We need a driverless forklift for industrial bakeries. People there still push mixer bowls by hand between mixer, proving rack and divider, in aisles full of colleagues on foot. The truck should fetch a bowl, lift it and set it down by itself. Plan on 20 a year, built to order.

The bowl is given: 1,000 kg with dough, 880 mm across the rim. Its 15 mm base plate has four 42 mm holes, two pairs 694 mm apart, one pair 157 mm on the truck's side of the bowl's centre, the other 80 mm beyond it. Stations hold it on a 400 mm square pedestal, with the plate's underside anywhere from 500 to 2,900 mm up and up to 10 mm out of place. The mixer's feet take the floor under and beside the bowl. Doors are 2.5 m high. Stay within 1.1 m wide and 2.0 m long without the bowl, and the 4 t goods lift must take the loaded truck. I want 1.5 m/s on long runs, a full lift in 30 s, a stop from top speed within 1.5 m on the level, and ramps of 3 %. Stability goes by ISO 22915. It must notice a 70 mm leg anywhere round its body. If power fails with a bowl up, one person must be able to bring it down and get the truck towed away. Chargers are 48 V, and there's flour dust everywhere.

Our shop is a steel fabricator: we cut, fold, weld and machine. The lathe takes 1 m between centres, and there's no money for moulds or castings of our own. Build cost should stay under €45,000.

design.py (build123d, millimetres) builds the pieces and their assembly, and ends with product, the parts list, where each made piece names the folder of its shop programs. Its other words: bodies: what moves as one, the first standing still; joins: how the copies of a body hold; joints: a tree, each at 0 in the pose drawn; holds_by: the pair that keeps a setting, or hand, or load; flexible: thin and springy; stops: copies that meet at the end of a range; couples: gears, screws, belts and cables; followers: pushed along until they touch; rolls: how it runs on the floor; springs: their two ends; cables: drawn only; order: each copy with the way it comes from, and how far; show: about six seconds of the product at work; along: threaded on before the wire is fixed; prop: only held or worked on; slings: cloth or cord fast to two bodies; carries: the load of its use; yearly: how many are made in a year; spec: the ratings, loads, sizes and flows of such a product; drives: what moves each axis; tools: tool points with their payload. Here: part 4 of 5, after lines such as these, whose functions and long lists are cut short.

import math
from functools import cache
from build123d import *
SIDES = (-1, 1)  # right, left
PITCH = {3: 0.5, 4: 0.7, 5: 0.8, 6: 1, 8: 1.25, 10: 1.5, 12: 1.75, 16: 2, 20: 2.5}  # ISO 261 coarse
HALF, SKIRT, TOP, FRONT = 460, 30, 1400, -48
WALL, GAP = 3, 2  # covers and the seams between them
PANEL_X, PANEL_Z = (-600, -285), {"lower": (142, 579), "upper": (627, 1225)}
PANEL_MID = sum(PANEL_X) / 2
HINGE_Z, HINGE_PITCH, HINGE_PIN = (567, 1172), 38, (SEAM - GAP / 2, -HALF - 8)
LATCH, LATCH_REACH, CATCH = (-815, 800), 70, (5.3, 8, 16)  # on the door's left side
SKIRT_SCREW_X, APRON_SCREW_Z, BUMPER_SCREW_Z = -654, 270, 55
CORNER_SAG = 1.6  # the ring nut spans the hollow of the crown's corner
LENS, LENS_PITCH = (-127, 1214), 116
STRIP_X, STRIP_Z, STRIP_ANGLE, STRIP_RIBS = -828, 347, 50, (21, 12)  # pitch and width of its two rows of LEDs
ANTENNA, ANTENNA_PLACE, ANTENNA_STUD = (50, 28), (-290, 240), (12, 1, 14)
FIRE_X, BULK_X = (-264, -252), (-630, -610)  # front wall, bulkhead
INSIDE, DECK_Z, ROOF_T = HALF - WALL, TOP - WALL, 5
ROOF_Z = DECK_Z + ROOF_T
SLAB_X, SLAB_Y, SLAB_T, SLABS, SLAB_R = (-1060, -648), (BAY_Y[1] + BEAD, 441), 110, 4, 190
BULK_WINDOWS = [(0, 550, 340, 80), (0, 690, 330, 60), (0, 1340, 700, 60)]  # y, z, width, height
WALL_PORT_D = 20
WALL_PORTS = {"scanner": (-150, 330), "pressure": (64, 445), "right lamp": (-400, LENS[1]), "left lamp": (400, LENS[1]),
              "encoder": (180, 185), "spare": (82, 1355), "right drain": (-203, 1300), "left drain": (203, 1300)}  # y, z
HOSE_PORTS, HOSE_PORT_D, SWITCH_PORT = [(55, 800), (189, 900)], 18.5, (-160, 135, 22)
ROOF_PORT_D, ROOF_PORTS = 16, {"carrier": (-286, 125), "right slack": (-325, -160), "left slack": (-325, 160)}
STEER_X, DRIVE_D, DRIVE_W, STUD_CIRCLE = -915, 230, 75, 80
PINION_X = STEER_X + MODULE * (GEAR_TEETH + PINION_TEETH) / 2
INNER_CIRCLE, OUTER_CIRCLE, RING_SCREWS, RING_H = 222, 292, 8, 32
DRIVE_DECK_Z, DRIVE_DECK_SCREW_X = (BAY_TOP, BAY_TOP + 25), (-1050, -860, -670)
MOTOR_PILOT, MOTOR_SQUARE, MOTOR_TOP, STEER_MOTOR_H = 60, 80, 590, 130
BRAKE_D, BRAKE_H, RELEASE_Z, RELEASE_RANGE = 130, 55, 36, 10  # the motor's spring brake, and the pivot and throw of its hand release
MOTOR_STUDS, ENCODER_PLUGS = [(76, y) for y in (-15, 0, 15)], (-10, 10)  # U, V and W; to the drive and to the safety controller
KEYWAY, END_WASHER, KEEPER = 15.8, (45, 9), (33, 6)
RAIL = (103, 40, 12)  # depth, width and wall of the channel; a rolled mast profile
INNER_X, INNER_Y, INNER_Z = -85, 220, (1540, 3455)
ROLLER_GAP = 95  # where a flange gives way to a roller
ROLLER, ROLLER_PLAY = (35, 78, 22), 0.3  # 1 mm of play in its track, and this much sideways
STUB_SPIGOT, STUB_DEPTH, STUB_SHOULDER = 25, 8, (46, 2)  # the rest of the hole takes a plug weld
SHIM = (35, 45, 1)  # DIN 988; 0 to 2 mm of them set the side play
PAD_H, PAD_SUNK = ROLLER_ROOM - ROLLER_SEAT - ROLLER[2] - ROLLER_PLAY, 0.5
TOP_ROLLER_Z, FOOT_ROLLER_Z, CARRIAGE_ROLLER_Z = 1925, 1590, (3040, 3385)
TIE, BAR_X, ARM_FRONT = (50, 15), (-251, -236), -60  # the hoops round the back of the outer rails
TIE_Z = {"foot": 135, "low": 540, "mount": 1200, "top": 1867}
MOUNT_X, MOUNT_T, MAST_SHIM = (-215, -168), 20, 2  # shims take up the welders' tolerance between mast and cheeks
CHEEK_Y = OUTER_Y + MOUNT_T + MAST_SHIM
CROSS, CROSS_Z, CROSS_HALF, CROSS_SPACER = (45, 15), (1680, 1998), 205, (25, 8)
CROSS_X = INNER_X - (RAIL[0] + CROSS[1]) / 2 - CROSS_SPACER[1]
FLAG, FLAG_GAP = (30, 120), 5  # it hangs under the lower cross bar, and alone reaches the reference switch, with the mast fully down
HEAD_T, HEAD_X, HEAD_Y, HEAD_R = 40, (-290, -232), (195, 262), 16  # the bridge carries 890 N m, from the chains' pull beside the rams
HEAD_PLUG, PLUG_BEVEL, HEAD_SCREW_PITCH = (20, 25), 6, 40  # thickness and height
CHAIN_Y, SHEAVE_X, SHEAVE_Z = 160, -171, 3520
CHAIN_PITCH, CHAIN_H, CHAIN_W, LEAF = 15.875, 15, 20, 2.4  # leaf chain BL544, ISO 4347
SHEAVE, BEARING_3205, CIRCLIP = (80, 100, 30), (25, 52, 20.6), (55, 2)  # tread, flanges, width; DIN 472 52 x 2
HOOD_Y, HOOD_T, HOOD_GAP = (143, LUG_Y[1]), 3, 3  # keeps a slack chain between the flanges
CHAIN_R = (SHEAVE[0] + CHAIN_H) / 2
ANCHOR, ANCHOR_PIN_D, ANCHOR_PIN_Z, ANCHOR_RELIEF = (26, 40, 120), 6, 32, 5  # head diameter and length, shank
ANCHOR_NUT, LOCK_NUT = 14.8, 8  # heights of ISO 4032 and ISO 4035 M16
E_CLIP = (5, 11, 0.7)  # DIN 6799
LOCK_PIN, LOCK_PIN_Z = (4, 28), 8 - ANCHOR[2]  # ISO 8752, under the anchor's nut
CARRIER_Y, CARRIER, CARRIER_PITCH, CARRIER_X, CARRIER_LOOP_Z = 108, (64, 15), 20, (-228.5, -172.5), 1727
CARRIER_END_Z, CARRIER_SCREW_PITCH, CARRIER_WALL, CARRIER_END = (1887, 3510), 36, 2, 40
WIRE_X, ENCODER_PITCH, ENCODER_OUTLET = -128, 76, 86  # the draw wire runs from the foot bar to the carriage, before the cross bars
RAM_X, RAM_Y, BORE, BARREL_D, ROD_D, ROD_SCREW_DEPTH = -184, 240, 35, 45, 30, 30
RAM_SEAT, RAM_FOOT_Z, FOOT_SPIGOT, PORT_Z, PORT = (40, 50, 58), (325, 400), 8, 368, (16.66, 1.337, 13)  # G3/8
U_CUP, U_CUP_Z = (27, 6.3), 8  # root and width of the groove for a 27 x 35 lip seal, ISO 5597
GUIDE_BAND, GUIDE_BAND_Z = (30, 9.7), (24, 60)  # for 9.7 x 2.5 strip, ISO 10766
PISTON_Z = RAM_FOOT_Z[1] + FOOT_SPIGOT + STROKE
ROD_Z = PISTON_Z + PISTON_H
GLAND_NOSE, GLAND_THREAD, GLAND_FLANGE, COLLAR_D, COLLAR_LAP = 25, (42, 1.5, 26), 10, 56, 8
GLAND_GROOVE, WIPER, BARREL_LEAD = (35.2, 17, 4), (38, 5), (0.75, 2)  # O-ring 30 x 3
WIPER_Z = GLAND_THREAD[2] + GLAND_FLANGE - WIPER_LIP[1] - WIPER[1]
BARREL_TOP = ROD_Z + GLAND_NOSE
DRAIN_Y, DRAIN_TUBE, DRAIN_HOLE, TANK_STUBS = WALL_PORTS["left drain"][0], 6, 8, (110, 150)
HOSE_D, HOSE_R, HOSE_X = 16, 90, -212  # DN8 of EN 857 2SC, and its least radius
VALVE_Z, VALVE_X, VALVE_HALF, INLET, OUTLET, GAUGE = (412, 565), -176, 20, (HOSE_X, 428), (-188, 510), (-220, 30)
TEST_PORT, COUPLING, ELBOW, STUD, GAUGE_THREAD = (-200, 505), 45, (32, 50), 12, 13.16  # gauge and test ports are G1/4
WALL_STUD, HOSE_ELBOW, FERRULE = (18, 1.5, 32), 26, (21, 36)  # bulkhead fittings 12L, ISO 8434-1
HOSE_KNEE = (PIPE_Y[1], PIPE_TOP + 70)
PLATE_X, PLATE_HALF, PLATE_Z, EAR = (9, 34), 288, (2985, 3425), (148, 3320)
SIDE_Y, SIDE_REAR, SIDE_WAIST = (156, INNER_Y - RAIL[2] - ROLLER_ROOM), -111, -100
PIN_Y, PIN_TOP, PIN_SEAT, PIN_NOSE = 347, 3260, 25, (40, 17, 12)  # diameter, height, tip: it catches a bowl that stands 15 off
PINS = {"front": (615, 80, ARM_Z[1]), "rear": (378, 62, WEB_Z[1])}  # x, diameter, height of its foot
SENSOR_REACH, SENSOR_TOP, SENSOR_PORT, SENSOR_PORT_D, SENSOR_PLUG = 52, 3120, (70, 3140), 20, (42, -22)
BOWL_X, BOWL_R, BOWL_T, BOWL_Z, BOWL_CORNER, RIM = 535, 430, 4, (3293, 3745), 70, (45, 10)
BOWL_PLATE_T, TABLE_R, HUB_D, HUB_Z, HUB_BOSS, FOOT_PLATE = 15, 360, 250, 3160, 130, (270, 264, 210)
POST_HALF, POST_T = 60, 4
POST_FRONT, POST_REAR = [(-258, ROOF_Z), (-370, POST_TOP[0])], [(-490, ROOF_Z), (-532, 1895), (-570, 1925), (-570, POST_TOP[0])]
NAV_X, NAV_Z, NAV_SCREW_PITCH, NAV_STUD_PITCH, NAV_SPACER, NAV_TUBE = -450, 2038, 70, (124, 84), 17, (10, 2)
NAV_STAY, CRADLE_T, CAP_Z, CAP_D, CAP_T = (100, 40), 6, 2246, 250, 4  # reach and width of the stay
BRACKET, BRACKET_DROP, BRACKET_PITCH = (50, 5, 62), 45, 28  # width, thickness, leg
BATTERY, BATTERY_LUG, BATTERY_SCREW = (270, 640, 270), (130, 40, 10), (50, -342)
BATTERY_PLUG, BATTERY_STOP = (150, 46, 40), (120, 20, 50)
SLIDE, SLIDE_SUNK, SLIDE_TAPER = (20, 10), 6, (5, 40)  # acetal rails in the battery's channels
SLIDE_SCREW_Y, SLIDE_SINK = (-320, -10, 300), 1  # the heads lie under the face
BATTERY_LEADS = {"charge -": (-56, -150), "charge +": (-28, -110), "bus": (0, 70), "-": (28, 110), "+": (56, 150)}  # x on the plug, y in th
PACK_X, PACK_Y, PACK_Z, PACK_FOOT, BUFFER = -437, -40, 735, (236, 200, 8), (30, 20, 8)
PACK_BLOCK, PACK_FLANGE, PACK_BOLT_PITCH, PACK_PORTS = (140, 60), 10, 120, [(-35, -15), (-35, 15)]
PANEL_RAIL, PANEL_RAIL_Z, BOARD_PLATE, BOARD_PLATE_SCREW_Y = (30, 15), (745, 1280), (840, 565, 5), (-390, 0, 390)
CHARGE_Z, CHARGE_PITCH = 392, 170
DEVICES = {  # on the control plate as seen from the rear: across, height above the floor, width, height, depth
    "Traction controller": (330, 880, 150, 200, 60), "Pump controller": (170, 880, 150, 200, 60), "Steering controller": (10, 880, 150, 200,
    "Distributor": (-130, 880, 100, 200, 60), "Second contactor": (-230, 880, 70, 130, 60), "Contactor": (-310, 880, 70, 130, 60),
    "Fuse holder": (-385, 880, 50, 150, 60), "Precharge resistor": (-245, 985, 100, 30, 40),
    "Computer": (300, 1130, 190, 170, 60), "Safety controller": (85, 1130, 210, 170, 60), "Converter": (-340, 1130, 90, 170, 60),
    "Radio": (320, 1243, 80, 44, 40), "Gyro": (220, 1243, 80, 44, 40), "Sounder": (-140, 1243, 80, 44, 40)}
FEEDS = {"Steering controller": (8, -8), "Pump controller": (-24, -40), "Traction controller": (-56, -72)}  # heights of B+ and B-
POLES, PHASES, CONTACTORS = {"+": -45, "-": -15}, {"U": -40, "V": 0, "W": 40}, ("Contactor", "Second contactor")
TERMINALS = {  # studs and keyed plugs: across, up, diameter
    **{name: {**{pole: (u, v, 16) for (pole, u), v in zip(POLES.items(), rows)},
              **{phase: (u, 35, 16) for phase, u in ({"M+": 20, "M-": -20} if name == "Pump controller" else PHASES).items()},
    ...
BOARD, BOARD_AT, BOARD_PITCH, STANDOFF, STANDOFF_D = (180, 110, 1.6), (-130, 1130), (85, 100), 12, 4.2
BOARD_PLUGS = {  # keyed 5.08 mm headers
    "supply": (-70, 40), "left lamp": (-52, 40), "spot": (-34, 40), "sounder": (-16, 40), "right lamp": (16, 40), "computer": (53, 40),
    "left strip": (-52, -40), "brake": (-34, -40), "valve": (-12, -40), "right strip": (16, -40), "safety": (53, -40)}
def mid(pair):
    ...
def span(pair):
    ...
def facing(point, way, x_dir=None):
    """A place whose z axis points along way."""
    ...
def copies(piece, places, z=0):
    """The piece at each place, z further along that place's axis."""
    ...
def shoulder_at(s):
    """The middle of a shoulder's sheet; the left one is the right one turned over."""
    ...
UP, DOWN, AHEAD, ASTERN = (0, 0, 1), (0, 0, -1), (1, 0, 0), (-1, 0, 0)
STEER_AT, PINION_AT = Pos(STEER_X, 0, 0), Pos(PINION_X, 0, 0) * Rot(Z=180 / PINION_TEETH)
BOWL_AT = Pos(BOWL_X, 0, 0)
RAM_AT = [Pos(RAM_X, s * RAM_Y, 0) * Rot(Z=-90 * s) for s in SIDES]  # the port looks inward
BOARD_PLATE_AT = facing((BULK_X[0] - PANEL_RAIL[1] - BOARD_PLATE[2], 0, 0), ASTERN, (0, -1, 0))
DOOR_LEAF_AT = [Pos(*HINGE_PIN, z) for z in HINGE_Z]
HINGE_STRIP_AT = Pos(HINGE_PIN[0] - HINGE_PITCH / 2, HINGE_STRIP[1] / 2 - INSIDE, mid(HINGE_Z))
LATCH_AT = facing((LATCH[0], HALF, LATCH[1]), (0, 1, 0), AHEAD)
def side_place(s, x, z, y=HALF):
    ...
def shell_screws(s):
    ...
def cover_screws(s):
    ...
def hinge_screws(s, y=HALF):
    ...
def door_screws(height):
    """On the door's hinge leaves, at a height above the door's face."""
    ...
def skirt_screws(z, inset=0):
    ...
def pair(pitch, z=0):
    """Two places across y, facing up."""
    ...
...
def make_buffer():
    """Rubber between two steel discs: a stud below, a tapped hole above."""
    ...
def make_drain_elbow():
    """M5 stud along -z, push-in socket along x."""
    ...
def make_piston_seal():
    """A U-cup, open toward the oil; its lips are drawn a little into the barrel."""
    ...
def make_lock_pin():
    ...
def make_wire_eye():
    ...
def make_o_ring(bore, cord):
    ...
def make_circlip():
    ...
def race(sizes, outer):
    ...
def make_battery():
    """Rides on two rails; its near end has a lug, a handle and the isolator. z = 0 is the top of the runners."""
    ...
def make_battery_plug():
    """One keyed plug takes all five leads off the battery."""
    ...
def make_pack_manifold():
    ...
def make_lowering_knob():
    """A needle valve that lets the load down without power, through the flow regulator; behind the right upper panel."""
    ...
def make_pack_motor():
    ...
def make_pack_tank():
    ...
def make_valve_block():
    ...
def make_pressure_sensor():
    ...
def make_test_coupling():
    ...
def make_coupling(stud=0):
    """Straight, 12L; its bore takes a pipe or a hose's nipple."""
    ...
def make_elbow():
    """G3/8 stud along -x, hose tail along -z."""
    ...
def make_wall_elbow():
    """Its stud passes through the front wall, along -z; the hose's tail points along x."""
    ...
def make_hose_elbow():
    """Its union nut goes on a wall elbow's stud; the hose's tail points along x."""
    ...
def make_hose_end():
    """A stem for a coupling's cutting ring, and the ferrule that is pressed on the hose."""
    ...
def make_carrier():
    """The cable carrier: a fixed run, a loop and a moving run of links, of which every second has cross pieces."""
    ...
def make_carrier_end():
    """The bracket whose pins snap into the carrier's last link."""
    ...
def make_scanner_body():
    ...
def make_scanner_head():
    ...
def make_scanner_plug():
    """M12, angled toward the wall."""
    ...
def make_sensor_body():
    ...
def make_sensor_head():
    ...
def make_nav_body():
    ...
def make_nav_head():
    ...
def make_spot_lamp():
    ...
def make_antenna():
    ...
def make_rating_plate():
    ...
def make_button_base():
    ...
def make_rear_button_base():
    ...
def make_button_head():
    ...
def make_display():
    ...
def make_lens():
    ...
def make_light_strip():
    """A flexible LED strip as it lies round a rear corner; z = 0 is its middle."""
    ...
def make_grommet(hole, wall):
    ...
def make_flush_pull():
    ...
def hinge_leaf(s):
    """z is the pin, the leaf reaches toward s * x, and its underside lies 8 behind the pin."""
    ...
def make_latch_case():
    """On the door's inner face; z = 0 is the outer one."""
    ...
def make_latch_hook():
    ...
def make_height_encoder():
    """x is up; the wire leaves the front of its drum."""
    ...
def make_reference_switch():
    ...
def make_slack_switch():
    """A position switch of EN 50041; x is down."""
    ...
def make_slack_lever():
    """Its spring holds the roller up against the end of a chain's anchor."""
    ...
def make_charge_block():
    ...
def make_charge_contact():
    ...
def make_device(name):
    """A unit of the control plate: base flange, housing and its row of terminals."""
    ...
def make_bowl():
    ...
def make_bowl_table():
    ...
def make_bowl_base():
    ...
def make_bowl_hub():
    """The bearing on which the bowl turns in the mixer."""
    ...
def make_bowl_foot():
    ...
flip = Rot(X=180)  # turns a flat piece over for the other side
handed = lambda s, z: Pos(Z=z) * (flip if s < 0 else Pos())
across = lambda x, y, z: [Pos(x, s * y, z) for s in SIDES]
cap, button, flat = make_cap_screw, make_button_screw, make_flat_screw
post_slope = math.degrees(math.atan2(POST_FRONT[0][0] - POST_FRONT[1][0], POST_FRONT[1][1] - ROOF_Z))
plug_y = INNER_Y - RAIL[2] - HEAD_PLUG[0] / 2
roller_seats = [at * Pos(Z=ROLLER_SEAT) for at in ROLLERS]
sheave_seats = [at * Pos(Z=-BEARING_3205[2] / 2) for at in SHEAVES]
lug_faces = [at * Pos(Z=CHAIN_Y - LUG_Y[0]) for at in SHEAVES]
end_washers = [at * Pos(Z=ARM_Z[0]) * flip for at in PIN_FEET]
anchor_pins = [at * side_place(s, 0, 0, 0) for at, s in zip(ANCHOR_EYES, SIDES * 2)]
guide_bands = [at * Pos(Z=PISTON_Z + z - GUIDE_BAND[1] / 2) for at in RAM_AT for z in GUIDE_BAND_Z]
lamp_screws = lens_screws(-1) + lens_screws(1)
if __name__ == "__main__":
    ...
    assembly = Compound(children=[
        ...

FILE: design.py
        *copies(make_ram_seat(), across(RAM_X, RAM_Y, RAM_FOOT_Z[0])),  # Ram seat
        *copies(make_mast_shim(), [at for level in ("low", "mount") for at in across(0, CHEEK_Y - MAST_SHIM / 2, TIE_Z[level])]),  # Mast shim
        *copies(make_hex_bolt(16, 40), MAST_BOLTS),  # Mast bolt
        *copies(make_roller_stub(), ROLLERS),  # Roller stub
        *copies(ring(*SHIM), ROLLERS, STUB_SHOULDER[1]),  # Roller shim
        *copies(race(ROLLER, False), roller_seats),  # Roller inner
        *copies(race(ROLLER, True), roller_seats),  # Roller
        *copies(make_thrust_pad(), roller_seats, ROLLER[2]),  # Thrust pad
        *copies(flat(8, 20), roller_seats, ROLLER[2] + PAD_H - PAD_SUNK),  # Pad screw
        # inner mast
        Pos(INNER_X, -INNER_Y, INNER_Z[0]) * make_right_inner_rail(),  # Right inner rail-1
        Pos(INNER_X, INNER_Y, INNER_Z[0]) * Rot(Z=180) * make_left_inner_rail(),  # Left inner rail-1
        *copies(make_front_flange(), [Pos(INNER_X + (RAIL[0] - RAIL[2]) / 2, s * INNER_Y) * handed(s, mid(INNER_Z)) for s in SIDES]),  # Front flange
        *copies(make_rear_flange(), [Pos(INNER_X - (RAIL[0] - RAIL[2]) / 2, s * INNER_Y) * handed(s, mid(INNER_Z) + ROLLER_GAP / 2) for s in SIDES]),  # Rear flange
        *copies(make_cross_spacer(), [at for z in CROSS_Z for at in across(INNER_X - (RAIL[0] + CROSS_SPACER[1]) / 2, CROSS_HALF - CROSS_SPACER[0] / 2, z)]),  # Cross spacer
        *copies(make_cross_bar(), [Pos(CROSS_X, 0, z) for z in CROSS_Z]),  # Cross bar
        Pos(CROSS_X, SWITCH_PORT[0], CROSS_Z[0] - (CROSS[0] + FLAG[1]) / 2) * make_switch_flag(),  # Switch flag-1
        Pos(Z=INNER_Z[1]) * make_head_plate(),  # Head plate-1
        *copies(make_head_plug(), [Pos(INNER_X, 0, INNER_Z[1] - HEAD_PLUG[1] / 2) * Rot(Z=90 - 90 * s) * Pos(Y=plug_y) for s in SIDES]),  # Head plug
        *copies(cap(10, 30), HEAD_SCREWS),  # Head screw
        *copies(make_sheave_lug(), lug_faces),  # Sheave lug
        *copies(make_sheave_stub(), lug_faces),  # Sheave stub
        *copies(race(BEARING_3205, False), sheave_seats),  # Sheave bearing inner
        *copies(race(BEARING_3205, True), sheave_seats),  # Sheave bearing outer
        *copies(make_sheave(), SHEAVES),  # Sheave
        *copies(make_circlip(), sheave_seats, -CIRCLIP[1]),  # Circlip
        *copies(make_chain_hood(), across(SHEAVE_X, mid(HOOD_Y), SHEAVE_Z)),  # Chain hood
        *copies(make_chain_anchor(), ANCHOR_HEADS),  # Chain anchor
        *copies(make_chain_end(), ANCHOR_EYES),  # Chain end
        *copies(make_chain_pin(), anchor_pins),  # Anchor pin
        *copies(make_e_clip(), anchor_pins, -ANCHOR[0] / 2 - E_CLIP[2] - 0.05),  # Anchor clip
        *copies(make_anchor_spring(), SPRING_FEET),  # Anchor spring
        *copies(make_anchor_sleeve(), SPRING_FEET),  # Anchor sleeve
        *copies(make_nut(16, 24, ANCHOR_NUT), ANCHOR_NUTS),  # Anchor nut
        *copies(make_nut(16, 24, LOCK_NUT), [at * Pos(Z=-LOCK_NUT) for at in ANCHOR_NUTS[:2]] + ANCHORS[2:]),  # Anchor lock nut
        *copies(make_lock_pin(), [at * Pos(Z=LOCK_PIN_Z) * Rot(X=90) for at in ANCHOR_HEADS]),  # Lock pin
        # rams and hydraulics
        *copies(make_ram_foot(), RAM_AT, RAM_FOOT_Z[0]),  # Ram foot
        *copies(make_barrel(), RAM_AT, RAM_FOOT_Z[1]),  # Barrel
        *copies(make_ram_collar(), RAM_AT, BARREL_TOP),  # Ram collar
        *copies(make_gland(), RAM_AT, BARREL_TOP),  # Gland
        *copies(make_o_ring(30, 3), RAM_AT, BARREL_TOP + GLAND_GROOVE[1] - (GLAND_GROOVE[2] - 3) / 2),  # Rod seal
        *copies(ring(ROD_D, WIPER[0] + 0.1, WIPER[1]), RAM_AT, BARREL_TOP + WIPER_Z),  # Wiper
        *copies(make_piston(), RAM_AT, PISTON_Z),  # Piston
        *copies(make_piston_seal(), RAM_AT, PISTON_Z + U_CUP_Z - U_CUP[1] / 2 + 0.6),  # Piston seal
        *copies(ring(GUIDE_BAND[0], BORE - 0.06, GUIDE_BAND[1] - 0.2), guide_bands),  # Guide band
        *copies(make_ram_rod(), RAM_AT, ROD_Z),  # Ram rod
        *copies(cap(16, 65), RAM_AT, INNER_Z[1] + HEAD_T),  # Rod screw
        *copies(cap(12, 65), [at * Pos(Z=RAM_FOOT_Z[0] - RAM_SEAT[1]) * flip for at in RAM_AT]),  # Ram screw
        RAM_COUPLING_AT * make_coupling(STUD),  # Ram coupling-1
        RAM_COUPLING_AT * Pos(Z=COUPLING) * make_hose_end(),  # Hose end-1
        RAM_PORTS[1] * make_elbow(),  # Ram elbow-1
        *copies(make_drain_elbow(), DRAINS),  # Drain elbow
        make_valve_block(),  # Valve block-1
        VALVE_INLET_AT * make_coupling(STUD),  # Valve coupling-1
        GAUGE_AT * make_pressure_sensor(),  # Pressure sensor-1
        TEST_PORT_AT * make_test_coupling(),  # Test coupling-1
        VALVE_ELBOW_AT * make_elbow(),  # Valve elbow-1
        *copies(cap(8, 70), VALVE_SCREWS, VALVE_X - BAR_X[1]),  # Valve screw
        Pos(X=HOSE_X) * make_feed_pipe(),  # Feed pipe-1
        HOSE_COUPLING_AT * make_coupling(),  # Hose coupling-1
        *copies(make_wall_elbow(), WALL_ELBOWS),  # Wall elbow
        *copies(make_nut(WALL_STUD[0], 24, 6), WALL_NUTS),  # Wall nut
        *copies(make_hose_elbow(), HOSE_ELBOWS),  # Hose elbow
        *copies(make_buffer(), [PACK_AT * at for at in PACK_SCREWS]),  # Pack buffer
        PACK_AT * make_pack_manifold(),  # Pump manifold-1
        KNOB_AT * make_lowering_knob(),  # Lowering knob-1
        PACK_ENDS[0] * make_pack_motor(),  # Pump motor-1
        PACK_ENDS[1] * make_pack_tank(),  # Oil tank-1
        *copies(cap(6, 80), [PACK_ENDS[0] * at for at in PACK_BOLTS]),  # Pack bolt
        *copies(cap(8, 16), [PACK_AT * at for at in PACK_SCREWS], PACK_FOOT[2]),  # Pack screw
        # carriage
        make_carriage_plate(),  # Carriage plate-1
        *copies(make_carriage_side(), [Pos(0, -mid(SIDE_Y), 0), Pos(0, mid(SIDE_Y), sum(CARRIAGE_ROLLER_Z)) * flip]),  # Carriage side
        *copies(make_anchor_block(), ANCHORS[2:]),  # Anchor block
        make_arm_plate(),  # Arm plate-1
        make_web_plate(),  # Web plate-1
        *copies(make_arm_rib(), RIBS),  # Arm rib
        *copies(make_front_pin(), PIN_FEET[:2], PINS["front"][2]),  # Front pin
        *copies(make_rear_pin(), PIN_FEET[2:], PINS["rear"][2]),  # Rear pin
        *copies(make_end_washer(), end_washers),  # End washer
        *copies(flat(12, 30), end_washers, END_WASHER[1]),  # End screw
        *copies(button(6, 12), ARM_SCREWS),  # Arm screw
        Pos(Y=CARRIER_Y) * make_horn(),  # Horn-1
        make_horn_pad(),  # Horn pad-1
        make_carrier(),  # Cable carrier-1
        *copies(make_carrier_end(), CARRIER_ENDS),  # Carrier end
        *copies(button(5, 10), CARRIER_SCREWS, 3),  # Carrier screw
        # bowl
        BOWL_AT * Pos(Z=PIN_TOP) * make_bowl_base(),  # Bowl base-1
        BOWL_AT * Pos(Z=HUB_Z) * make_bowl_hub(),  # Bowl hub-1
        BOWL_AT * Pos(Z=HUB_Z) * make_bowl_foot(),  # Bowl foot-1
        BOWL_AT * Pos(Z=BOWL_Z[0]) * make_bowl_table(),  # Bowl table-1
        BOWL_AT * Pos(Z=BOWL_Z[0]) * make_bowl(),  # Bowl-1
        # sensors
        BRACKETS[0] * make_scanner_hanger(),  # Scanner hanger-1
        *copies(make_corner_hanger(), BRACKETS[1:]),  # Corner hanger
        SENSOR_BRACKET_AT * make_sensor_hanger(),  # Sensor hanger-1
        *copies(cap(6, 16), [at * screw for at in BRACKETS + [SENSOR_BRACKET_AT] for screw in BRACKET_SCREWS]),  # Hanger screw
        *copies(make_scanner_body(), SCANNERS),  # Scanner body
        *copies(make_scanner_head(), SCANNERS),  # Scanner head
        *copies(make_scanner_plug(), SCANNER_PLUGS),  # Scanner plug
        SENSOR_AT * make_sensor_body(),  # Load sensor body-1
        SENSOR_AT * make_sensor_head(),  # Load sensor head-1
        *copies(cap(5, 12), [at * screw for at in SCANNERS + [SENSOR_AT] for screw in HANGER_SCREWS], BRACKET[1]),  # Scanner screw
        ENCODER_AT * make_height_encoder(),  # Height encoder-1
        *copies(cap(5, 12), [ENCODER_AT * at for at in pair(ENCODER_PITCH, 4)]),  # Encoder screw
        WIRE_EYE_AT * make_wire_eye(),  # Wire eye-1
        SWITCH_AT * make_reference_switch(),  # Reference switch-1
        *copies(make_slack_switch(), SLACK_AT),  # Slack switch
        *copies(make_slack_lever(), SLACK_AT),  # Slack lever
        *copies(cap(5, 45), SLACK_SCREWS, 36),  # Slack screw
        # battery and control plate
        *copies(make_battery_slide(), SLIDES),  # Battery slide
        *copies(flat(5, 16), [slide * at for slide in SLIDES for at in SLIDE_SCREWS], SLIDE[1] - SLIDE_SINK),  # Slide screw
        BATTERY_AT * make_battery(),  # Battery-1
        BATTERY_AT * BATTERY_PLUG_AT * make_battery_plug(),  # Battery plug-1
        *copies(cap(10, 25), [BATTERY_AT * at for at in BATTERY_SCREWS], BATTERY_LUG[2]),  # Battery screw
        CHARGE_AT * make_charge_block(),  # Charge block-1
        *copies(make_charge_contact(), [CHARGE_AT * at for at in pair(70)]),  # Charge contact
        *copies(button(5, 20), [CHARGE_AT * at for at in pair(CHARGE_PITCH, 14)]),  # Charge screw
        BOARD_PLATE_AT * make_control_plate(),  # Control plate-1
        *copies(cap(8, 16), [BOARD_PLATE_AT * at for at in BOARD_PLATE_SCREWS]),  # Plate screw
        device_at("Traction controller") * make_device("Traction controller"),  # Traction controller-1
        device_at("Pump controller") * make_device("Pump controller"),  # Pump controller-1
        device_at("Steering controller") * make_device("Steering controller"),  # Steering controller-1
        device_at("Distributor") * make_device("Distributor"),  # Distributor-1
        *copies(make_device("Contactor"), map(device_at, CONTACTORS)),  # Contactor
        device_at("Precharge resistor") * make_device("Precharge resistor"),  # Precharge resistor-1
        device_at("Fuse holder") * make_device("Fuse holder"),  # Fuse holder-1
        device_at("Computer") * make_device("Computer"),  # Computer-1
        device_at("Safety controller") * make_device("Safety controller"),  # Safety controller-1
        device_at("Converter") * make_device("Converter"),  # Converter-1
        device_at("Radio") * make_device("Radio"),  # Radio-1
        device_at("Gyro") * make_device("Gyro"),  # Gyro-1
        device_at("Sounder") * make_device("Sounder"),  # Sounder-1
        *copies(cap(5, 10), [device_at(name) * at for name in DEVICES for at in device_screws(name, 4)]),  # Device screw
        *copies(ring(3, STANDOFF_D, STANDOFF), [BOARD_PLATE_AT * at for at in BOARD_POSTS], -BOARD_PLATE[2]),  # Standoff
        INTERFACE_AT * make_interface_board(),  # Interface board-1
        *copies(cap(3, 8), [INTERFACE_AT * at for at in BOARD_HOLES], BOARD[2]),  # Board screw
        *copies(make_grommet(WALL_PORT_D, span(FIRE_X)), WALL_GROMMETS),  # Wall grommet
        *copies(button(5, 10), CLIP_SCREWS),  # Wall screw
        RATING_AT * make_rating_plate(),  # Rating plate-1
        facing((PLATE_X[1], *SENSOR_PORT), AHEAD) * make_grommet(SENSOR_PORT_D, span(PLATE_X)),  # Plate grommet-1
        # roof and post
        *copies(make_grommet(ROOF_PORT_D, ROOF_T), ROOF_GROMMETS),  # Roof grommet
        make_roof(),  # Roof-1
        make_crown_strap(),  # Crown strap-1
        *copies(button(6, 16), ROOF_SCREWS),  # Roof screw
        ANTENNA_AT * make_antenna(),  # Antenna-1
        ANTENNA_AT * Pos(Z=-ROOF_T - 4) * make_nut(ANTENNA_STUD[0], 17, 4),  # Antenna nut-1
        *copies(make_post_side(), across(0, POST_HALF - POST_T / 2, 0)),  # Post side
        facing((POST_FRONT[0][0], 0, ROOF_Z + 0.75), Vector(AHEAD).rotate(Axis.Y, -post_slope), (0, 1, 0)) * make_post_front(),  # Post front-1
        make_post_back(),  # Post back-1

        make_post_top(),  # Post top-1
        SPOT_AT * Pos(Z=-POST_T) * make_lamp_boss(),  # Lamp boss-1
        SPOT_AT * make_spot_lamp(),  # Spot lamp-1
        *copies(make_nav_spacer(), [NAV_AT * at for at in NAV_STUDS], -CRADLE_T - NAV_SPACER),  # Nav spacer
        NAV_AT * make_nav_cradle(),  # Nav cradle-1
        *copies(cap(5, 30), [NAV_AT * at for at in NAV_STUDS]),  # Nav stud screw
        NAV_AT * make_nav_body(),  # Nav laser body-1
        NAV_AT * make_nav_head(),  # Nav laser head-1
        *copies(cap(5, 16), [NAV_AT * at * flip for at in pair(NAV_SCREW_PITCH, -CRADLE_T)]),  # Nav screw
        NAV_AT * make_nav_cap(),  # Nav cap-1
        *copies(button(5, 10), [NAV_AT * at for at in CAP_SCREWS]),  # Cap screw
        # covers
        make_right_shell(),  # Right shell-1
        make_left_shell(),  # Left shell-1
        make_right_brow(),  # Right brow-1
        make_left_brow(),  # Left brow-1
        *copies(make_shoulder(), map(shoulder_at, SIDES)),  # Shoulder
        make_right_nose(),  # Right nose-1
        make_right_nose_cap(),  # Right nose cap-1
        make_left_nose_cap(),  # Left nose cap-1
        *copies(button(6, 12), shell_screws(-1) + shell_screws(1)),  # Shell screw
        *copies(button(5, 12), hinge_screws(1)),  # Left edge screw
        make_right_wheel_cover(),  # Right wheel cover-1
        make_left_wheel_cover(),  # Left wheel cover-1
        *copies(button(6, 12), cover_screws(-1) + cover_screws(1)),  # Wheel cover screw
        make_crown(),  # Crown-1
        make_crown_brow(),  # Crown brow-1
        make_crown_lid(),  # Crown lid-1
        *copies(button(6, 12), CROWN_SCREWS),  # Crown screw
        make_apron(),  # Apron-1
        make_bumper(),  # Bumper-1
        make_bay_guard(),  # Bay guard-1
        *copies(button(6, 12), GUARD_SCREWS),  # Guard screw
        *copies(button(10, 16), skirt_screws(APRON_SCREW_Z) + skirt_screws(BUMPER_SCREW_Z)),  # Skirt screw
        *copies(make_lower_panel(), PANEL_AT["lower"]),  # Lower panel
        *copies(make_upper_panel(), PANEL_AT["upper"]),  # Upper panel
        *copies(make_panel_hook(), PANEL_AT["lower"] + PANEL_AT["upper"]),  # Panel hook
        *copies(make_flush_pull(), PULLS),  # Flush pull
        *copies(button(10, 16), LOCKS),  # Panel screw
        make_rear_door(),  # Rear door-1
        make_door_skirt(),  # Door skirt-1
        *copies(hinge_leaf(1), [Pos(*HINGE_PIN, z) for z in HINGE_Z]),  # Fixed leaf
        *copies(hinge_leaf(-1), DOOR_LEAF_AT),  # Door leaf
        *copies(button(5, 20), hinge_screws(-1, HALF + 6)),  # Hinge screw
        HINGE_STRIP_AT * make_hinge_strip(),  # Hinge strip-1
        *copies(button(5, 16), door_screws(6)),  # Door screw
        LATCH_AT * make_latch_case(),  # Latch case-1
        LATCH_AT * make_latch_hook(),  # Latch hook-1
        *copies(button(5, 12), [LATCH_AT * at for at in pair(44)]),  # Latch screw
        CATCH_AT * ring(*CATCH),  # Catch sleeve-1
        CATCH_AT * Pos(Z=CATCH[2]) * cap(5, 25),  # Catch screw-1
        # buttons and lamps
        *copies(make_button_base(), BUTTONS[:2]),  # Stop button base
        BUTTONS[2] * make_rear_button_base(),  # Rear button base-1
        *copies(make_button_head(), BUTTONS[:2]),  # Stop button head
        BUTTONS[2] * make_button_head(),  # Rear button head-1
        DISPLAY_AT * make_display(),  # Display-1
        *copies(make_nut(22, 28, 6), BUTTONS[:2] + [BUTTONS[2] * Pos(Z=-CORNER_SAG), DISPLAY_AT], -WALL - 6),  # Ring nut
        *copies(make_lens(), [side_place(s, *LENS) for s in SIDES]),  # Turn lamp
        *copies(button(4, 16), lamp_screws, 3),  # Lamp screw
        *copies(ring(4.3, 9, 0.8), lamp_screws, -WALL - 0.8),  # Lamp washer
        *copies(make_nut(4, 7, 5), lamp_screws, -WALL - 5.8),  # Lamp nut
        *copies(make_light_strip(), [handed(s, STRIP_Z) for s in SIDES]),  # Light strip
        *copies(button(4, 10), [side_place(s, STRIP_X - 8, STRIP_Z, HALF + 4) for s in SIDES]),  # Strip screw
    ])


RED, BLACK, ZINC, STEEL, BLASTED = "#c21a10 paint", "#202228 paint", "zinc steel", "polished stainless steel", "#55565a steel"
S235, S355, V2A, C45 = "mild steel S235", "structural steel S355", "stainless steel 304", "steel C45"


def made(material, finish, *names, **more):
    return {name: {"folder": name.lower().replace(" ", "_"), "material": material, "finish": finish, **more} for name in names}


def standard(**designations):
    return {name.replace("_", " "): {"bought": designation} for name, designation in designations.items()}


def unit(designation, *parts):
    """A bought unit from (piece, finish, material, grams) and, where screws go in, its threads."""
    return {name: {"bought": designation, "finish": finish, "material": material, "grams": grams, **({"threads": threads[0]} if threads else {})}
            for name, finish, material, grams, *threads in parts}


def threads(places, diameter, depth, pitch=None, male=False):
    return [{"male": male, "d": diameter, "pitch": pitch or PITCH[diameter], "from": list(at.position), "to": list((at * Pos(Z=-depth)).position)}
            for at in places]


def n(name, *numbers):
    return [f"{name}-{number}" for number in numbers]


def each(name, count):
    return n(name, *range(1, count + 1))


def one(*names):
    return [f"{name}-1" for name in names]


def joined(how, piece, others):
    return [[piece, other, how] for other in others]


def axis_of(place):
    return [round(v, 5) for v in place.z_axis.direction]


def hinge(name, on, place, **more):
    return {"name": name, "type": "hinge", "on": on, "moves": name, "at": list(place.position), "axis": axis_of(place), **more}


def put(pieces, way, travel):
    return {"put": pieces, "from": list(way), "travel": travel}


def put_along(name, places, travel, first=1):
    """One step for each direction that the copies of a fastener come from."""
    ways = {}
    for number, place in enumerate(places, first):
        ways.setdefault(tuple(axis_of(place)), []).append(f"{name}-{number}")
    return [put(pieces, way, travel) for way, pieces in ways.items()]


def group(name, steps, way, travel):
    return [{"group": name, "steps": steps}, put([f"@{name}"], way, travel)]


def first(*pieces):
    return {"put": list(pieces)}


HANDS = [(1, -1, "Right"), (2, 1, "Left")]  # number of the copy, side, name
OUT = {s: (0, s, 0) for s in SIDES}
ROLLER_ON = ["chassis"] * 2 + ["inner mast"] * 2 + ["carriage"] * 4
ROLLER_WEB = one("Right outer rail", "Left outer rail", "Right inner rail", "Left inner rail") + n("Carriage side", 1, 1, 2, 2)
BOWL = one("Bowl base", "Bowl hub", "Bowl foot", "Bowl table", "Bowl")
DRIVE_UNIT = one("Drive gearbox", "Traction motor", "Brake", "Traction encoder", "Drive shaft", "Release lever")
GEARMOTOR = one("Steering gearbox", "Steering motor", "Steering encoder", "Steering shaft")


def roller_parts(numbers):
    return [f"{name}-{k}" for k in numbers for name in ("Roller stub", "Roller shim", "Roller inner", "Thrust pad", "Pad screw")]


def weld_stubs(numbers):
    return put_along("Roller stub", [ROLLERS[k - 1] for k in numbers], 20, numbers[0])


def fit_rollers(numbers):
    return [step for k in numbers for way in [axis_of(ROLLERS[k - 1])]
            for step in (put(n("Roller shim", k), way, 25), put(n("Roller inner", k) + n("Roller", k), way, 30),
                         put(n("Thrust pad", k), way, 10), put(n("Pad screw", k), way, 25))]


def anchor_parts(k):
    return [f"{name}-{k}" for name in ("Chain anchor", "Chain end", "Anchor pin", "Anchor clip", "Anchor lock nut", "Anchor nut", "Lock pin")]


def anchor_steps(k, s):
    """The first two stand on the outer mast and are sprung; the others are locked to the carriage."""
    head = [first(f"Chain anchor-{k}"), put(n("Chain end", k), UP, 25), put(n("Anchor pin", k), OUT[s], 35), put(n("Anchor clip", k), (s, 0, 0), 10)]
    below = lambda name, drop, aside: {"put": n(name, k), "path": [[0, 0, -drop], [aside, 0, 0]]}
    if k > 2:
        return [*group(f"anchor {k}", head + [put(n("Anchor lock nut", k), DOWN, 70)], UP, 55),
                below("Anchor nut", 40, -60), put(n("Lock pin", k), OUT[-s], 25)]
    return [*group(f"anchor {k}", head, UP, 100), below("Anchor spring", 85, 30), below("Anchor sleeve", 85, 30),
            below("Anchor nut", 45, 30), below("Anchor lock nut", 30, 30), put(n("Lock pin", k), OUT[s], 25)]


def scanner_steps(k):
    way, angle = list(BRACKETS[k - 1].x_axis.direction), one("Scanner hanger") + each("Corner hanger", 2)
    return [put([angle[k - 1]], way, 30), put(n("Hanger screw", 2 * k - 1, 2 * k), way, 20),
            put(n("Scanner body", k) + n("Scanner head", k) + n("Scanner plug", 2 * k - 1, 2 * k), way, 200),
            put(n("Scanner screw", 2 * k - 1, 2 * k), UP, 15)]


def panel_steps(level, k, s):
    name, number, out = f"{level.title()} panel", k + 2 * (level == "upper"), OUT[s]
    swing = {"at": [PANEL_MID, s * HALF, PANEL_Z[level][0] + GAP], "axis": [-s, 0, 0], "angle": 6}
    return [{"group": f"{level} panel {k}", "steps": [first(f"{name}-{k}"), put(n("Panel hook", number), OUT[-s], 20),
                                                      put(n("Flush pull", number), out, 30)]},
            {"put": [f"@{level} panel {k}"], "turn": swing, "path": [[0, 0, 10], [0, s * 60, 0]]},
            put(n("Panel screw", number), out, 20)]


def shell_steps(k, s, hand):
    out, inward = OUT[s], OUT[-s]
    nose = [put(one("Right nose cap"), DOWN, 30), put(one("Right nose"), (1, -1, 0), 30)] if s < 0 else []
    steps = [first(f"{hand} shell-1"), put(one(f"{hand} brow"), (1, 0, 1), 30), put(n("Shoulder", k), shoulder_at(s).z_axis.direction * -s, 30), *nose,
             put(n("Stop button base", k) + n("Stop button head", k), out, 60), put(n("Ring nut", k), inward, 55),
             put(n("Turn lamp", k), out, 20), put(n("Lamp screw", 2 * k - 1, 2 * k), out, 15),
             put(n("Lamp washer", 2 * k - 1, 2 * k), inward, 10), put(n("Lamp nut", 2 * k - 1, 2 * k), inward, 10)]
    return group(f"{hand} shell", steps, out, 250) + put_along("Shell screw", shell_screws(s), 20, 4 * k - 3)


ORDER = [
    first("Floor-1"), put(one("Battery slab"), UP, 50), put(one("Battery stop"), UP, 50), put(each("Runner", 2), UP, 50),
    put(one("Front wall"), UP, 200), put(each("Liner", 2), UP, 150), put(one("Bulkhead"), UP, 150), put(each("Bay wall", 2), UP, 50),
    put(each("Steer stop", 2), UP, 100), put(one("Bay slab"), UP, 1400),
    put(one("Shelf"), UP, 850), put(each("Cheek", 2), AHEAD, 50),
    put(each("Inner cheek", 2), AHEAD, 250), put(each("Outer cheek", 2), AHEAD, 50), put(each("Ledge", 2), UP, 50), put(each("Stay", 2), AHEAD, 50),
    put(each("Panel rail", 2), ASTERN, 50), *[put(n("Side frame", k), OUT[s], 50) for k, s, _ in HANDS], put(one("Band"), ASTERN, 100),
    put(each("Battery slide", 2), OUT[-1], 800), put(each("Slide screw", 6), UP, 20),
    *[step for k, s, hand in HANDS for step in [
        *group(f"{hand} wheel", [first(f"Load wheel hub-{k}", f"Load tyre-{k}"),
                                 put(n("Wheel bearing inner", 2 * k - 1) + n("Wheel bearing outer", 2 * k - 1), OUT[-s], 30),
                                 put(n("Bearing sleeve", k), OUT[s], 80),
                                 put(n("Wheel bearing inner", 2 * k) + n("Wheel bearing outer", 2 * k), OUT[s], 30),
                                 put(n("Axle collar", k), OUT[-s], 15)], AHEAD, 250),
        put(n("Axle", k), OUT[s], 140), put(n("Axle washer", k), UP, 200), put(n("Axle bolt", k), OUT[-s], 35)]],
    *group("drive", [
        first(*DRIVE_UNIT), put(one("Drive rim", "Drive tyre"), OUT[-1], 130), put(each("Wheel bolt", 5), OUT[-1], 60),
        *group("steering gear", [first("Steering gear-1"), put(one("Stop screw"), DOWN, 30)], UP, 450),
        put(one("Slewing ring inner", "Slewing ring outer"), UP, 420),
        put(each("Inner ring screw", RING_SCREWS), UP, 90), put(one("Drive deck"), UP, 400),
        put(each("Outer ring screw", RING_SCREWS), UP, 50), put(GEARMOTOR, UP, 100), put(each("Gearmotor screw", 4), UP, 340),
        put(one("Key"), PINION_AT.x_axis.direction, 20),
        put(one("Pinion"), DOWN, 40), put(n("Keeper", 3), DOWN, 10), put(n("Keeper screw", 3), DOWN, 25)], UP, 1400),
    put(each("Deck screw", 6), UP, 50), put(each("Tie rod", 4), UP, 60),  # the slabs are lowered over the rods
    put(each("Low slab", 2), UP, 1400), *scanner_steps(2), *scanner_steps(3),
    *[put(n("Slab", 2 * k + 1, 2 * k + 2), UP, 1200) for k in range(SLABS)],
    put(each("Tie washer", 4), UP, 35), put(each("Tie nut", 4), UP, 35),
    put(one("Rating plate"), AHEAD, 20),
    *group("mast", [  # built lying down, then craned in
        first("Foot bar-1"), put(n("Hoop arm", 1, 2), AHEAD, 30), put(one("Right outer rail", "Left outer rail"), AHEAD, 120),
        *[put(n("Mount arm", k, k + 2) + n("Hoop arm", k + 2), OUT[s], 30) for k, s, _ in HANDS],
        put(one("Low bar", "Top bar"), ASTERN, 30), put(one("Guide"), ASTERN, 30),
        put(each("Anchor plate", 2), UP, 100), put(each("Ram seat", 2), ASTERN, 30),
        *weld_stubs((1, 2)), *fit_rollers((1, 2)),
        *group("inner mast", [
            first("Cross bar-1"), put(n("Cross spacer", 1, 2), AHEAD, 20), put(one("Right inner rail", "Left inner rail"), AHEAD, 20),
            put(n("Cross spacer", 3, 4), ASTERN, 20), put(n("Cross bar", 2), ASTERN, 20), put(one("Switch flag"), DOWN, 20),
            *[put(n("Front flange", k) + n("Rear flange", k), OUT[s], 20) for k, s, _ in HANDS], *weld_stubs((3, 4)), *fit_rollers((3, 4))],
            DOWN, 3450),
        *group("carriage", [
            first("Carriage plate-1"), put(each("Carriage side", 2) + one("Horn"), ASTERN, 20),
            put(each("Anchor block", 2) + one("Horn pad"), ASTERN, 20),
            put(one("Arm plate"), AHEAD, 20), put(one("Web plate"), UP, 20), put(each("Arm rib", 2), DOWN, 20),
            *weld_stubs((5, 6, 7, 8)), *fit_rollers((5, 6, 7, 8)),
            put(each("Front pin", 2) + each("Rear pin", 2), UP, 50), put(each("End washer", 4), DOWN, 20),
            put(each("End screw", 4), DOWN, 35), *put_along("Arm screw", ARM_SCREWS, 15), put(one("Wire eye"), DOWN, 15),
            put(one("Plate grommet"), AHEAD, 35), put(one("Sensor hanger"), AHEAD, 20), put(n("Hanger screw", 7, 8), AHEAD, 20),
            put(one("Load sensor body", "Load sensor head"), DOWN, 20), put(n("Scanner screw", 7, 8), UP, 15)], UP, 550),
        *[step for k, s, hand in HANDS for step in group(f"{hand} ram", [
            first(f"Barrel-{k}"), put(n("Ram foot", k), DOWN, 20), put(n("Ram collar", k), UP, 20),
            *group(f"{hand} rod", [first(f"Piston-{k}"), put(n("Piston seal", k), DOWN, 20),
                                   {"put": n("Guide band", 2 * k - 1, 2 * k), "in_place": "wound"}, put(n("Ram rod", k), UP, 40)], UP, 150),
            *group(f"{hand} gland", [first(f"Gland-{k}"), put(n("Rod seal", k), UP, 30), put(n("Wiper", k), UP, 10)], UP, 1600)], UP, 1650)],
        put(each("Ram screw", 2), DOWN, 70), put(one("Ram coupling", "Drain elbow"), OUT[1], 20), put(one("Hose end"), OUT[1], 25),
        put(one("Ram elbow") + n("Drain elbow", 2), OUT[-1], 20),
        {"put": one("Cable carrier"), "in_place": "threaded"}, put(each("Carrier end", 2), UP, 70), *put_along("Carrier screw", CARRIER_SCREWS, 30),
        *group("head", [
            first("Head plate-1"), put(each("Head plug", 2), DOWN, 20), put(each("Sheave lug", 2), UP, 20),
            *put_along("Sheave stub", SHEAVES, 25), put(each("Chain hood", 2), UP, 100),
            *[step for k, s, hand in HANDS for step in [
                *group(f"{hand} sheave", [first(f"Sheave-{k}"), put(n("Sheave bearing inner", k) + n("Sheave bearing outer", k), OUT[s], 30),
                                          put(n("Circlip", k), OUT[s], 10)], OUT[-s], 40),
                put(n("Keeper", k), OUT[-s], 15), put(n("Keeper screw", k), OUT[-s], 25)]]], UP, 60),
        *put_along("Head screw", HEAD_SCREWS, 35), put(each("Rod screw", 2), UP, 70),
        *[step for k, s in enumerate(SIDES * 2, 1) for step in anchor_steps(k, s)],
        *group("line block", [first("Valve block-1"), put(one("Valve coupling", "Test coupling"), OUT[-1], 20),
                              put(one("Valve elbow", "Pressure sensor"), OUT[1], 20)], AHEAD, 60),
        put(each("Valve screw", 2), AHEAD, 75), put(one("Feed pipe"), OUT[-1], 25), put(one("Hose coupling"), UP, 25),
        put(one("Height encoder"), AHEAD, 20), put(each("Encoder screw", 2), AHEAD, 130), put(one("Reference switch"), AHEAD, 20),
        put(each("Slack switch", 2) + each("Slack lever", 2), ASTERN, 60), put(each("Slack screw", 4), ASTERN, 50)], UP, 1400),
    put(each("Mast shim", 4), UP, 60), *put_along("Mast bolt", MAST_BOLTS, 40), *scanner_steps(1),
    put(each("Wall grommet", len(WALL_PORTS)) + each("Wall screw", 2), AHEAD, 20),
    put(each("Wall elbow", 2), AHEAD, 35), *[{"put": each(name, 2), "path": [[-25, 0, 0], [0, 0, 700]]} for name in ("Wall nut", "Hose elbow")],
    put(each("Pack buffer", 4), UP, 800), *group("power pack", [first("Pump manifold-1", "Pump motor-1", "Oil tank-1", "Lowering knob-1"),
            put(each("Pack bolt", 4), OUT[-1], 350)], UP, 800),
    put(each("Pack screw", 4), UP, 250),
    put(one("Battery"), OUT[-1], 900), put(each("Battery screw", 2), UP, 30), put(one("Battery plug"), OUT[-1], 25),
    put(one("Charge block") + each("Charge contact", 2), ASTERN, 20), put(each("Charge screw", 2), ASTERN, 25),
    *group("control plate", [
        first("Control plate-1"), put(each("Standoff", 6), AHEAD, 20), put(one("Interface board"), ASTERN, 20),
        put(each("Board screw", 6), ASTERN, 12),
        put(one(*[name for name in DEVICES if name not in CONTACTORS]) + each("Contactor", 2), ASTERN, 20),
        put(each("Device screw", sum(len(device_screws(name)) for name in DEVICES)), ASTERN, 15)], ASTERN, 500),
    put(each("Plate screw", 6), ASTERN, 20), put(each("Tow eye", 2), UP, 35),  # the eyes are kept in the top slabs
    *group("roof", [
        first("Roof-1"), put(one("Crown strap"), DOWN, 20), put(each("Post side", 2), UP, 20), put(one("Post front"), AHEAD, 30),
        put(one("Post back"), ASTERN, 100), put(one("Lamp boss"), UP, 70), put(one("Post top"), UP, 20),
        put(each("Roof grommet", len(ROOF_GROMMETS)), UP, 15), put(one("Spot lamp"), ASTERN, 20), put(each("Nav spacer", 4), UP, 20),
        *group("navigation laser", [first("Nav cradle-1"), {"put": one("Nav laser body", "Nav laser head"), "path": [[0, 0, 13], [-150, 0, 0]]},
                                    put(each("Nav screw", 2), DOWN, 15)], UP, 30),
        put(each("Nav stud screw", 4), UP, 35), put(one("Nav cap"), UP, 20), put(each("Cap screw", 2), UP, 15)], ASTERN, 600),
    put(each("Roof screw", 4), UP, 20), put(one("Antenna"), UP, 20), put(one("Antenna nut"), DOWN, 15),
    put(one("Bay guard"), ASTERN, 100), put(each("Guard screw", 2), ASTERN, 20),
    put(one("Apron", "Bumper"), ASTERN, 550),
    *put_along("Skirt screw", skirt_screws(APRON_SCREW_Z) + skirt_screws(BUMPER_SCREW_Z), 20),
    *[step for k, s, _ in HANDS for step in (put(n("Light strip", k), (-0.5, s, 0), 30), put(n("Strip screw", k), OUT[s], 15))],
    *shell_steps(*HANDS[0]),
    *group("door", [
        first("Rear door-1"), put(one("Door skirt"), DOWN, 20), put(one("Hinge strip"), AHEAD, 40),
        put(one("Latch case", "Latch hook"), LATCH_AT.z_axis.direction * -1, 30), put(each("Latch screw", 2), axis_of(LATCH_AT), 20),
        *[put(n("Fixed leaf", k) + n("Door leaf", k), OUT[-1], 20) for k in (1, 2)],
        *put_along("Door screw", door_screws(6), 25)], ASTERN, 400),
    put(each("Hinge screw", 4), OUT[-1], 25), put(one("Catch sleeve"), OUT[-1], 20), put(one("Catch screw"), OUT[-1], 30),
    *shell_steps(*HANDS[1]), put(each("Left edge screw", 4), OUT[1], 15),
    *group("crown", [
        first("Crown-1"), put(one("Crown lid"), UP, 30), put(one("Crown brow"), (-1, 0, 1), 30),
        put(one("Rear button base", "Rear button head"), axis_of(BUTTONS[2]), 60),
        put(n("Ring nut", 3), BUTTONS[2].z_axis.direction * -1, 50),
        put(one("Display"), axis_of(DISPLAY_AT), 45), put(n("Ring nut", 4), DISPLAY_AT.z_axis.direction * -1, 35)], ASTERN, 200),
    put(each("Crown screw", 4), UP, 15), put(one("Right wheel cover"), OUT[-1], 160),
    *group("left wheel cover", [first("Left wheel cover-1"), put(one("Left nose cap"), UP, 30)], OUT[1], 160),
    *put_along("Wheel cover screw", cover_screws(-1) + cover_screws(1), 20),
    *[step for level in PANEL_Z for k, s, _ in HANDS for step in panel_steps(level, k, s)],
    put(BOWL, UP, 200),
]


def cable(d, finish, *points, radius=None):
    """Straight runs with round corners. A point may end with its body, or with two where the bend is the slack between them."""
    corners, bodies = [Vector(tuple(p)[:3]) for p in points], [tuple(p)[3:] or ("chassis",) for p in points]
    ways = [(b - a).normalized() for a, b in zip(corners, corners[1:])]
    through = [(bodies[0][0], corners[0], ways[0])]
    for corner, body, a, b in zip(corners[1:], bodies[1:], ways, ways[1:]):
        reach = (SLACK_R if len(body) > 1 else radius or BEND * d) * math.tan(math.radians(a.get_angle(b) / 2))
        through += [(body[0], corner - a * reach, a), (body[-1], corner + b * reach, b)]
    through.append((bodies[-1][0], corners[-1], ways[-1]))
    through = through[:1] + [b for a, b in zip(through, through[1:]) if (b[1] - a[1]).length > 0.5]
    return {"d": d, "finish": finish, "through": [[body, [round(v, 1) for v in point], [round(v, 3) for v in way]] for body, point, way in through]}


def on(place, x=0, y=0, z=0):
    return (place * Pos(x, y, z)).position


def terminal(name, way):
    return on(device_at(name), *TERMINALS[name][way][:2], DEVICES[name][4])


def plug(name):
    return on(INTERFACE_AT, *BOARD_PLUGS[name], BOARD[2])


def lead(d, finish, start, lane, *route, radius=None):
    """From the control plate out to the depth of its lane, where points need only y and z."""
    return cable(d, finish, start, *[(lane, *p) if len(tuple(p)) == 2 else p for p in [(start.Y, start.Z), *route]], radius=radius)


def link(d, finish, start, lane, end):
    return lead(d, finish, start, lane, (end.Y, end.Z), end)


def to_battery(way):
    """Over the battery to its plug."""
    (x, y), top = BATTERY_LEADS[way], BATTERY_AT * BATTERY_PLUG_AT * Pos(0, -BATTERY_PLUG[1] / 2, BATTERY_PLUG[2])
    socket_at = on(top, x, 0, -10)
    return [(socket_at.X, y, POWER_Z), (socket_at.X, socket_at.Y, POWER_Z), socket_at]


def from_pack(k):
    """From a pressure port in one arch to its elbow on the front wall."""
    port, tail = on(PACK_AT, *PACK_PORTS[k]), on(HOSE_ELBOWS[k], ELBOW[1], 0, HOSE_ELBOW)
    crest = tail.Z + HOSE_R + 15
    return [(port.X, port.Y, PACK_Z + 100), (port.X, port.Y, crest), (tail.X, tail.Y, crest), tail]


def from_wall(k, reach=0):
    return on(WALL_ELBOWS[k], ELBOW[1] + reach, 0, HOSE_X - FIRE_X[1])


def to_pump(x):
    stud = on(PACK_ENDS[0], x, 92, 200)
    return [(stud.X, stud.Y, 880 + x / 2), stud]


def to_drive(x, y, z):
    """The slack over the steering axis, which twists as the drive turns."""
    return STEER_X + x, y, z, "chassis", "steering"


def on_drive(*points):
    return [(STEER_X + x, y, z, "steering") for x, y, z in points]


def to_load_sensor(s, loop):
    """Through the roof and the carrier, and in a loop to the plug on one side."""
    (x, y), top, reach = ROOF_PORTS["carrier"], CARRIER_END_Z[1] + 40, span(CARRIER_X) / 2
    roof, run, port = y + 2 * s, CARRIER_Y + 5 * s, SENSOR_PORT[0] + 2 * s
    ahead = [(CARRIER_X[1], run, top), (-100, port + 20, top), (-25, port, EAR[1]), (-25, port, SENSOR_PORT[1]), (SENSOR_AT.position.X, port, SENSOR_PORT[1]),
             *[on(SENSOR_AT, 0, s * out, SENSOR_PLUG[1] + rise) for out, rise in ((loop, 2.5 * reach), (loop, 0), (SENSOR_PLUG[0], 0))]]
    return [(roof, HIGH), (x, roof, HIGH), (x, roof, 1950), (CARRIER_X[0], run, 1950),
            *[(end, run, CARRIER_LOOP_Z - reach, "inner mast") for end in CARRIER_X], *[(*point, "carriage") for point in ahead]]


def through_wall(port, inside, outside):
    return [(x, *WALL_PORTS[port]) for x in (inside, outside)]


BEND, SLACK_R = 3.2, 110
LOW, MIDDLE, HIGH = (window[1] for window in BULK_WINDOWS)
POWER_Z, SIGNAL_Z = LOW - 18, LOW + 25  # two layers in the lowest window
PLUS, MINUS, MOTOR, HOSE = "red rubber", "black rubber", "#e8641b rubber", "black rubber"
SIGNAL, SAFE, BUS = "dark grey rubber", "yellow rubber", "#3f6b4a rubber"
TRACTION, PUMP, STEERING, COMPUTER, SAFETY = "Traction controller", "Pump controller", "Steering controller", "Computer", "Safety controller"
BATTERY_Y = {way: y for way, (_, y) in BATTERY_LEADS.items()}
DRIVE_ENCODER_Z, STEER_ENCODER_Z = MOTOR_TOP + BRAKE_H + 52, DRIVE_DECK_Z[1] + STEER_MOTOR_H + 172

# Supply: 48 V from the battery (150 Ah; isolator and plug behind the right lower panel; 70 mm2), isolated from the chassis, passes a 275 A
# fuse and two contactors of 300 A in series to the distributor. Its bus bars and fuses feed the traction controller (130 A peak, 150 A fuse,
# 35 mm2), the pump controller (110 A, 125 A, 35 mm2) and the steering controller (25 A, 30 A, 4 mm2). The first contactor charges their
# capacitors through 22 ohms; the second closes a second later and bridges the resistor.
# 24 V, 16 A, comes from the converter (15 A fuse) and is shared out by the interface board (10 A fuse, 6.8 A drawn), where each branch has
# its own fast fuse: safety controller 3 A, computer 3 A, brake 2 A, valve 2 A, each lamp, strip and the sounder 0.5 A.
# The charging contacts are dead until the battery's management closes its charge port.
# Traction motor (U, V, W) and encoder: traction controller. Steering motor (U, V, W) and encoder: steering controller.
# Pump motor and pressure sensor: pump controller.
# Safety controller, inputs: three stop buttons, three scanners, the second channels of the traction and steering encoders, height encoder,
# reference switch, two slack-chain switches, and the mirror contacts of both contactors and of the board's relays. From speed, steering angle
# and height it picks the scanners' fields, and allows 1.5 m/s drive end first, 1 m/s load first, and 0.3 m/s with the cradle over 500 mm.
# A slack chain stops the lowering. The encoder reads the carriage itself; what it reads at the reference switch shows the chains' wear.
# Safety controller, outputs: one channel to each contactor, safe torque off to each drive, and two channels to the board's relays, without
# which the spring brake closes and the lowering valve shuts; their coils let go in 0.05 s, into suppressors of 55 V. A scanner's trip stops
# the truck on the motor, and then takes the torque off; only a stop button or a fault opens the contactors, and a welded one bars the next
# start. So does a release lever that is left latched: at each start the motor tries the brake.
# Without power: the knob on the power pack lowers the load, the lever on the brake frees the drive wheel, and two eyes screw into the rear.
# Brake, lowering valve, sounder, spot lamp, turn lamps and light strips: outputs of the board. Antenna on the roof: radio, by a coaxial lead.
# Navigation laser, load sensor, gyro, radio, display, battery management, safety controller and the drives' CAN bus: computer.
# There is no fan: some 300 W of losses leave by the steel and the open drive bay.
# Fixed runs are tied to the steel, and both ends of the carrier have combs; ties and combs are left off
CABLES = [
    *[cable(CHAIN_H, "blackened steel", (*on(ANCHOR_EYES[k - 1], z=CHAIN_PITCH + 7), f"{hand.lower()} anchor"),
            *[(SHEAVE_X + side * CHAIN_R, s * CHAIN_Y, SHEAVE_Z + CHAIN_R, "inner mast") for side in SIDES],
            (*on(ANCHOR_EYES[k + 1], z=CHAIN_PITCH + 7), "carriage"), radius=CHAIN_R) for k, s, hand in HANDS],
    # draw wire, hoses with food-grade oil, and the rams' drain tubes
    cable(1, "steel", on(ENCODER_AT, ENCODER_OUTLET, 0, WIRE_X - BAR_X[1]), (*on(WIRE_EYE_AT, z=14), "carriage")),
    *[cable(HOSE_D, HOSE, *from_pack(k), radius=HOSE_R) for k in (0, 1)],
    cable(HOSE_D, HOSE, from_wall(0), (HOSE_X, *HOSE_KNEE), on(HOSE_COUPLING_AT), radius=HOSE_R),
    cable(HOSE_D, BUS, on(VALVE_ELBOW_AT, ELBOW[0], 0, -ELBOW[1]), on(VALVE_ELBOW_AT, ELBOW[0], 0, PORT_Z - OUTLET[1]),
          on(RAM_COUPLING_AT, z=COUPLING + 6 + FERRULE[1]), radius=HOSE_R),
    cable(HOSE_D, HOSE, from_wall(1), from_wall(1, 60), on(RAM_PORTS[1], ELBOW[0], 0, -ELBOW[1] - 60), on(RAM_PORTS[1], ELBOW[0], 0, -ELBOW[1]),
          radius=HOSE_R),
    *[cable(DRAIN_TUBE, "black plastic", on(at, 2, 0, RAM_Y - COLLAR_D / 2 - DRAIN_Y), *through_wall(f"{hand.lower()} drain", RAM_X, PACK_X),
            on(PACK_ENDS[1], 0, 380, stub), on(PACK_ENDS[1], 0, 115, stub), radius=30) for (_, _, hand), at, stub in zip(HANDS, DRAINS, TANK_STUBS)],
    # 48 V
    lead(14, PLUS, terminal("Fuse holder", "in"), -815, (BATTERY_Y["+"], 760), (BATTERY_Y["+"], POWER_Z), *to_battery("+")),
    lead(14, MINUS, terminal("Distributor", "-"), -785, (BATTERY_Y["-"], 740), (BATTERY_Y["-"], POWER_Z), *to_battery("-")),
    link(14, PLUS, terminal("Fuse holder", "out"), -760, terminal("Contactor", "high")),
    link(14, PLUS, terminal("Contactor", "low"), -760, terminal("Second contactor", "high")),
    link(14, PLUS, terminal("Second contactor", "low"), -760, terminal("Distributor", "+")),
    link(3, PLUS, terminal("Second contactor", "high"), -722, terminal("Precharge resistor", "in")),
    link(3, PLUS, terminal("Precharge resistor", "out"), -722, terminal("Distributor", "+")),
    *[link(6 if name == STEERING else 12, colour, terminal("Distributor", (name, pole)), -750, terminal(name, pole))
      for name in FEEDS for pole, colour in zip(POLES, (PLUS, MINUS))],
    link(5, PLUS, terminal("Fuse holder", "converter"), -730, terminal("Converter", "+")),
    link(5, MINUS, terminal("Distributor", "converter"), -730, terminal("Converter", "-")),
    *[cable(10, colour, on(CHARGE_AT, y=y), on(CHARGE_AT, y=y, z=-50), (-1020, BATTERY_Y[way], z),
            (-800, BATTERY_Y[way], z), (-680, BATTERY_Y[way], POWER_Z), *to_battery(way))
      for way, colour, y, z in (("charge -", MINUS, -35, CHARGE_Z), ("charge +", PLUS, 35, 440))],

    # motors, their encoders, brake and valve
    *[lead(10, MOTOR, terminal(TRACTION, phase), -785, (-200, 970 + 20 * k), to_drive(0, 18 * k - 56, 970 + 20 * k),
           *on_drive((0, 18 * k - 56, 810), (*stud, 720), (*stud, MOTOR_TOP + 30))) for k, (phase, stud) in enumerate(zip(PHASES, MOTOR_STUDS))],
    lead(6, SIGNAL, terminal(TRACTION, "sensor"), -765, (-230, 1050), to_drive(ENCODER_PLUGS[0], 0, 1050), *on_drive((ENCODER_PLUGS[0], 0, DRIVE_ENCODER_Z))),
    cable(6, SAFE, terminal(SAFETY, "traction"), terminal(SAFETY, "traction") + (-50, 0, 0), to_drive(ENCODER_PLUGS[1], 0, 1100),
          *on_drive((ENCODER_PLUGS[1], 0, DRIVE_ENCODER_Z))),
    lead(6, SIGNAL, plug("brake"), -780, (164, 1000), to_drive(0, 16, 1000), *on_drive((0, 16, 770), (0, 45, 720), (0, 45, MOTOR_TOP + BRAKE_H + 15))),
    lead(12, MINUS, terminal(PUMP, "M-"), -775, (-110, MIDDLE), (-560, -110, MIDDLE), (-560, -110, 892), *to_pump(25)),
    lead(12, PLUS, terminal(PUMP, "M+"), -775, (-145, MIDDLE), (-560, -145, MIDDLE), (-560, -145, 868), *to_pump(-25)),
    *[lead(5, MOTOR, terminal(STEERING, phase), -770, (30 - u / 2, 770), *[(PINION_X + u / 6, y, z) for y, z in ((88, 700), (88, 578), (56, 578))])
      for phase, u in PHASES.items()],
    *[lead(6, colour, start, lane, (y, 750), (PINION_X + x, 0, 700), (PINION_X + x, 0, STEER_ENCODER_Z))
      for colour, start, lane, y, x in ((SIGNAL, terminal(STEERING, "sensor"), -785, -30, ENCODER_PLUGS[1]),
                                        (SAFE, terminal(SAFETY, "steering"), -800, -45, ENCODER_PLUGS[0]))],
    lead(6, SIGNAL, plug("valve"), -815, (-75, 780), (-75, MIDDLE), (-580, -75, MIDDLE), (-580, -82, 915),
         (PACK_X + 30, -82, 915), (PACK_X + 30, PACK_Y, 915), (PACK_X + 30, PACK_Y, PACK_Z + 140)),
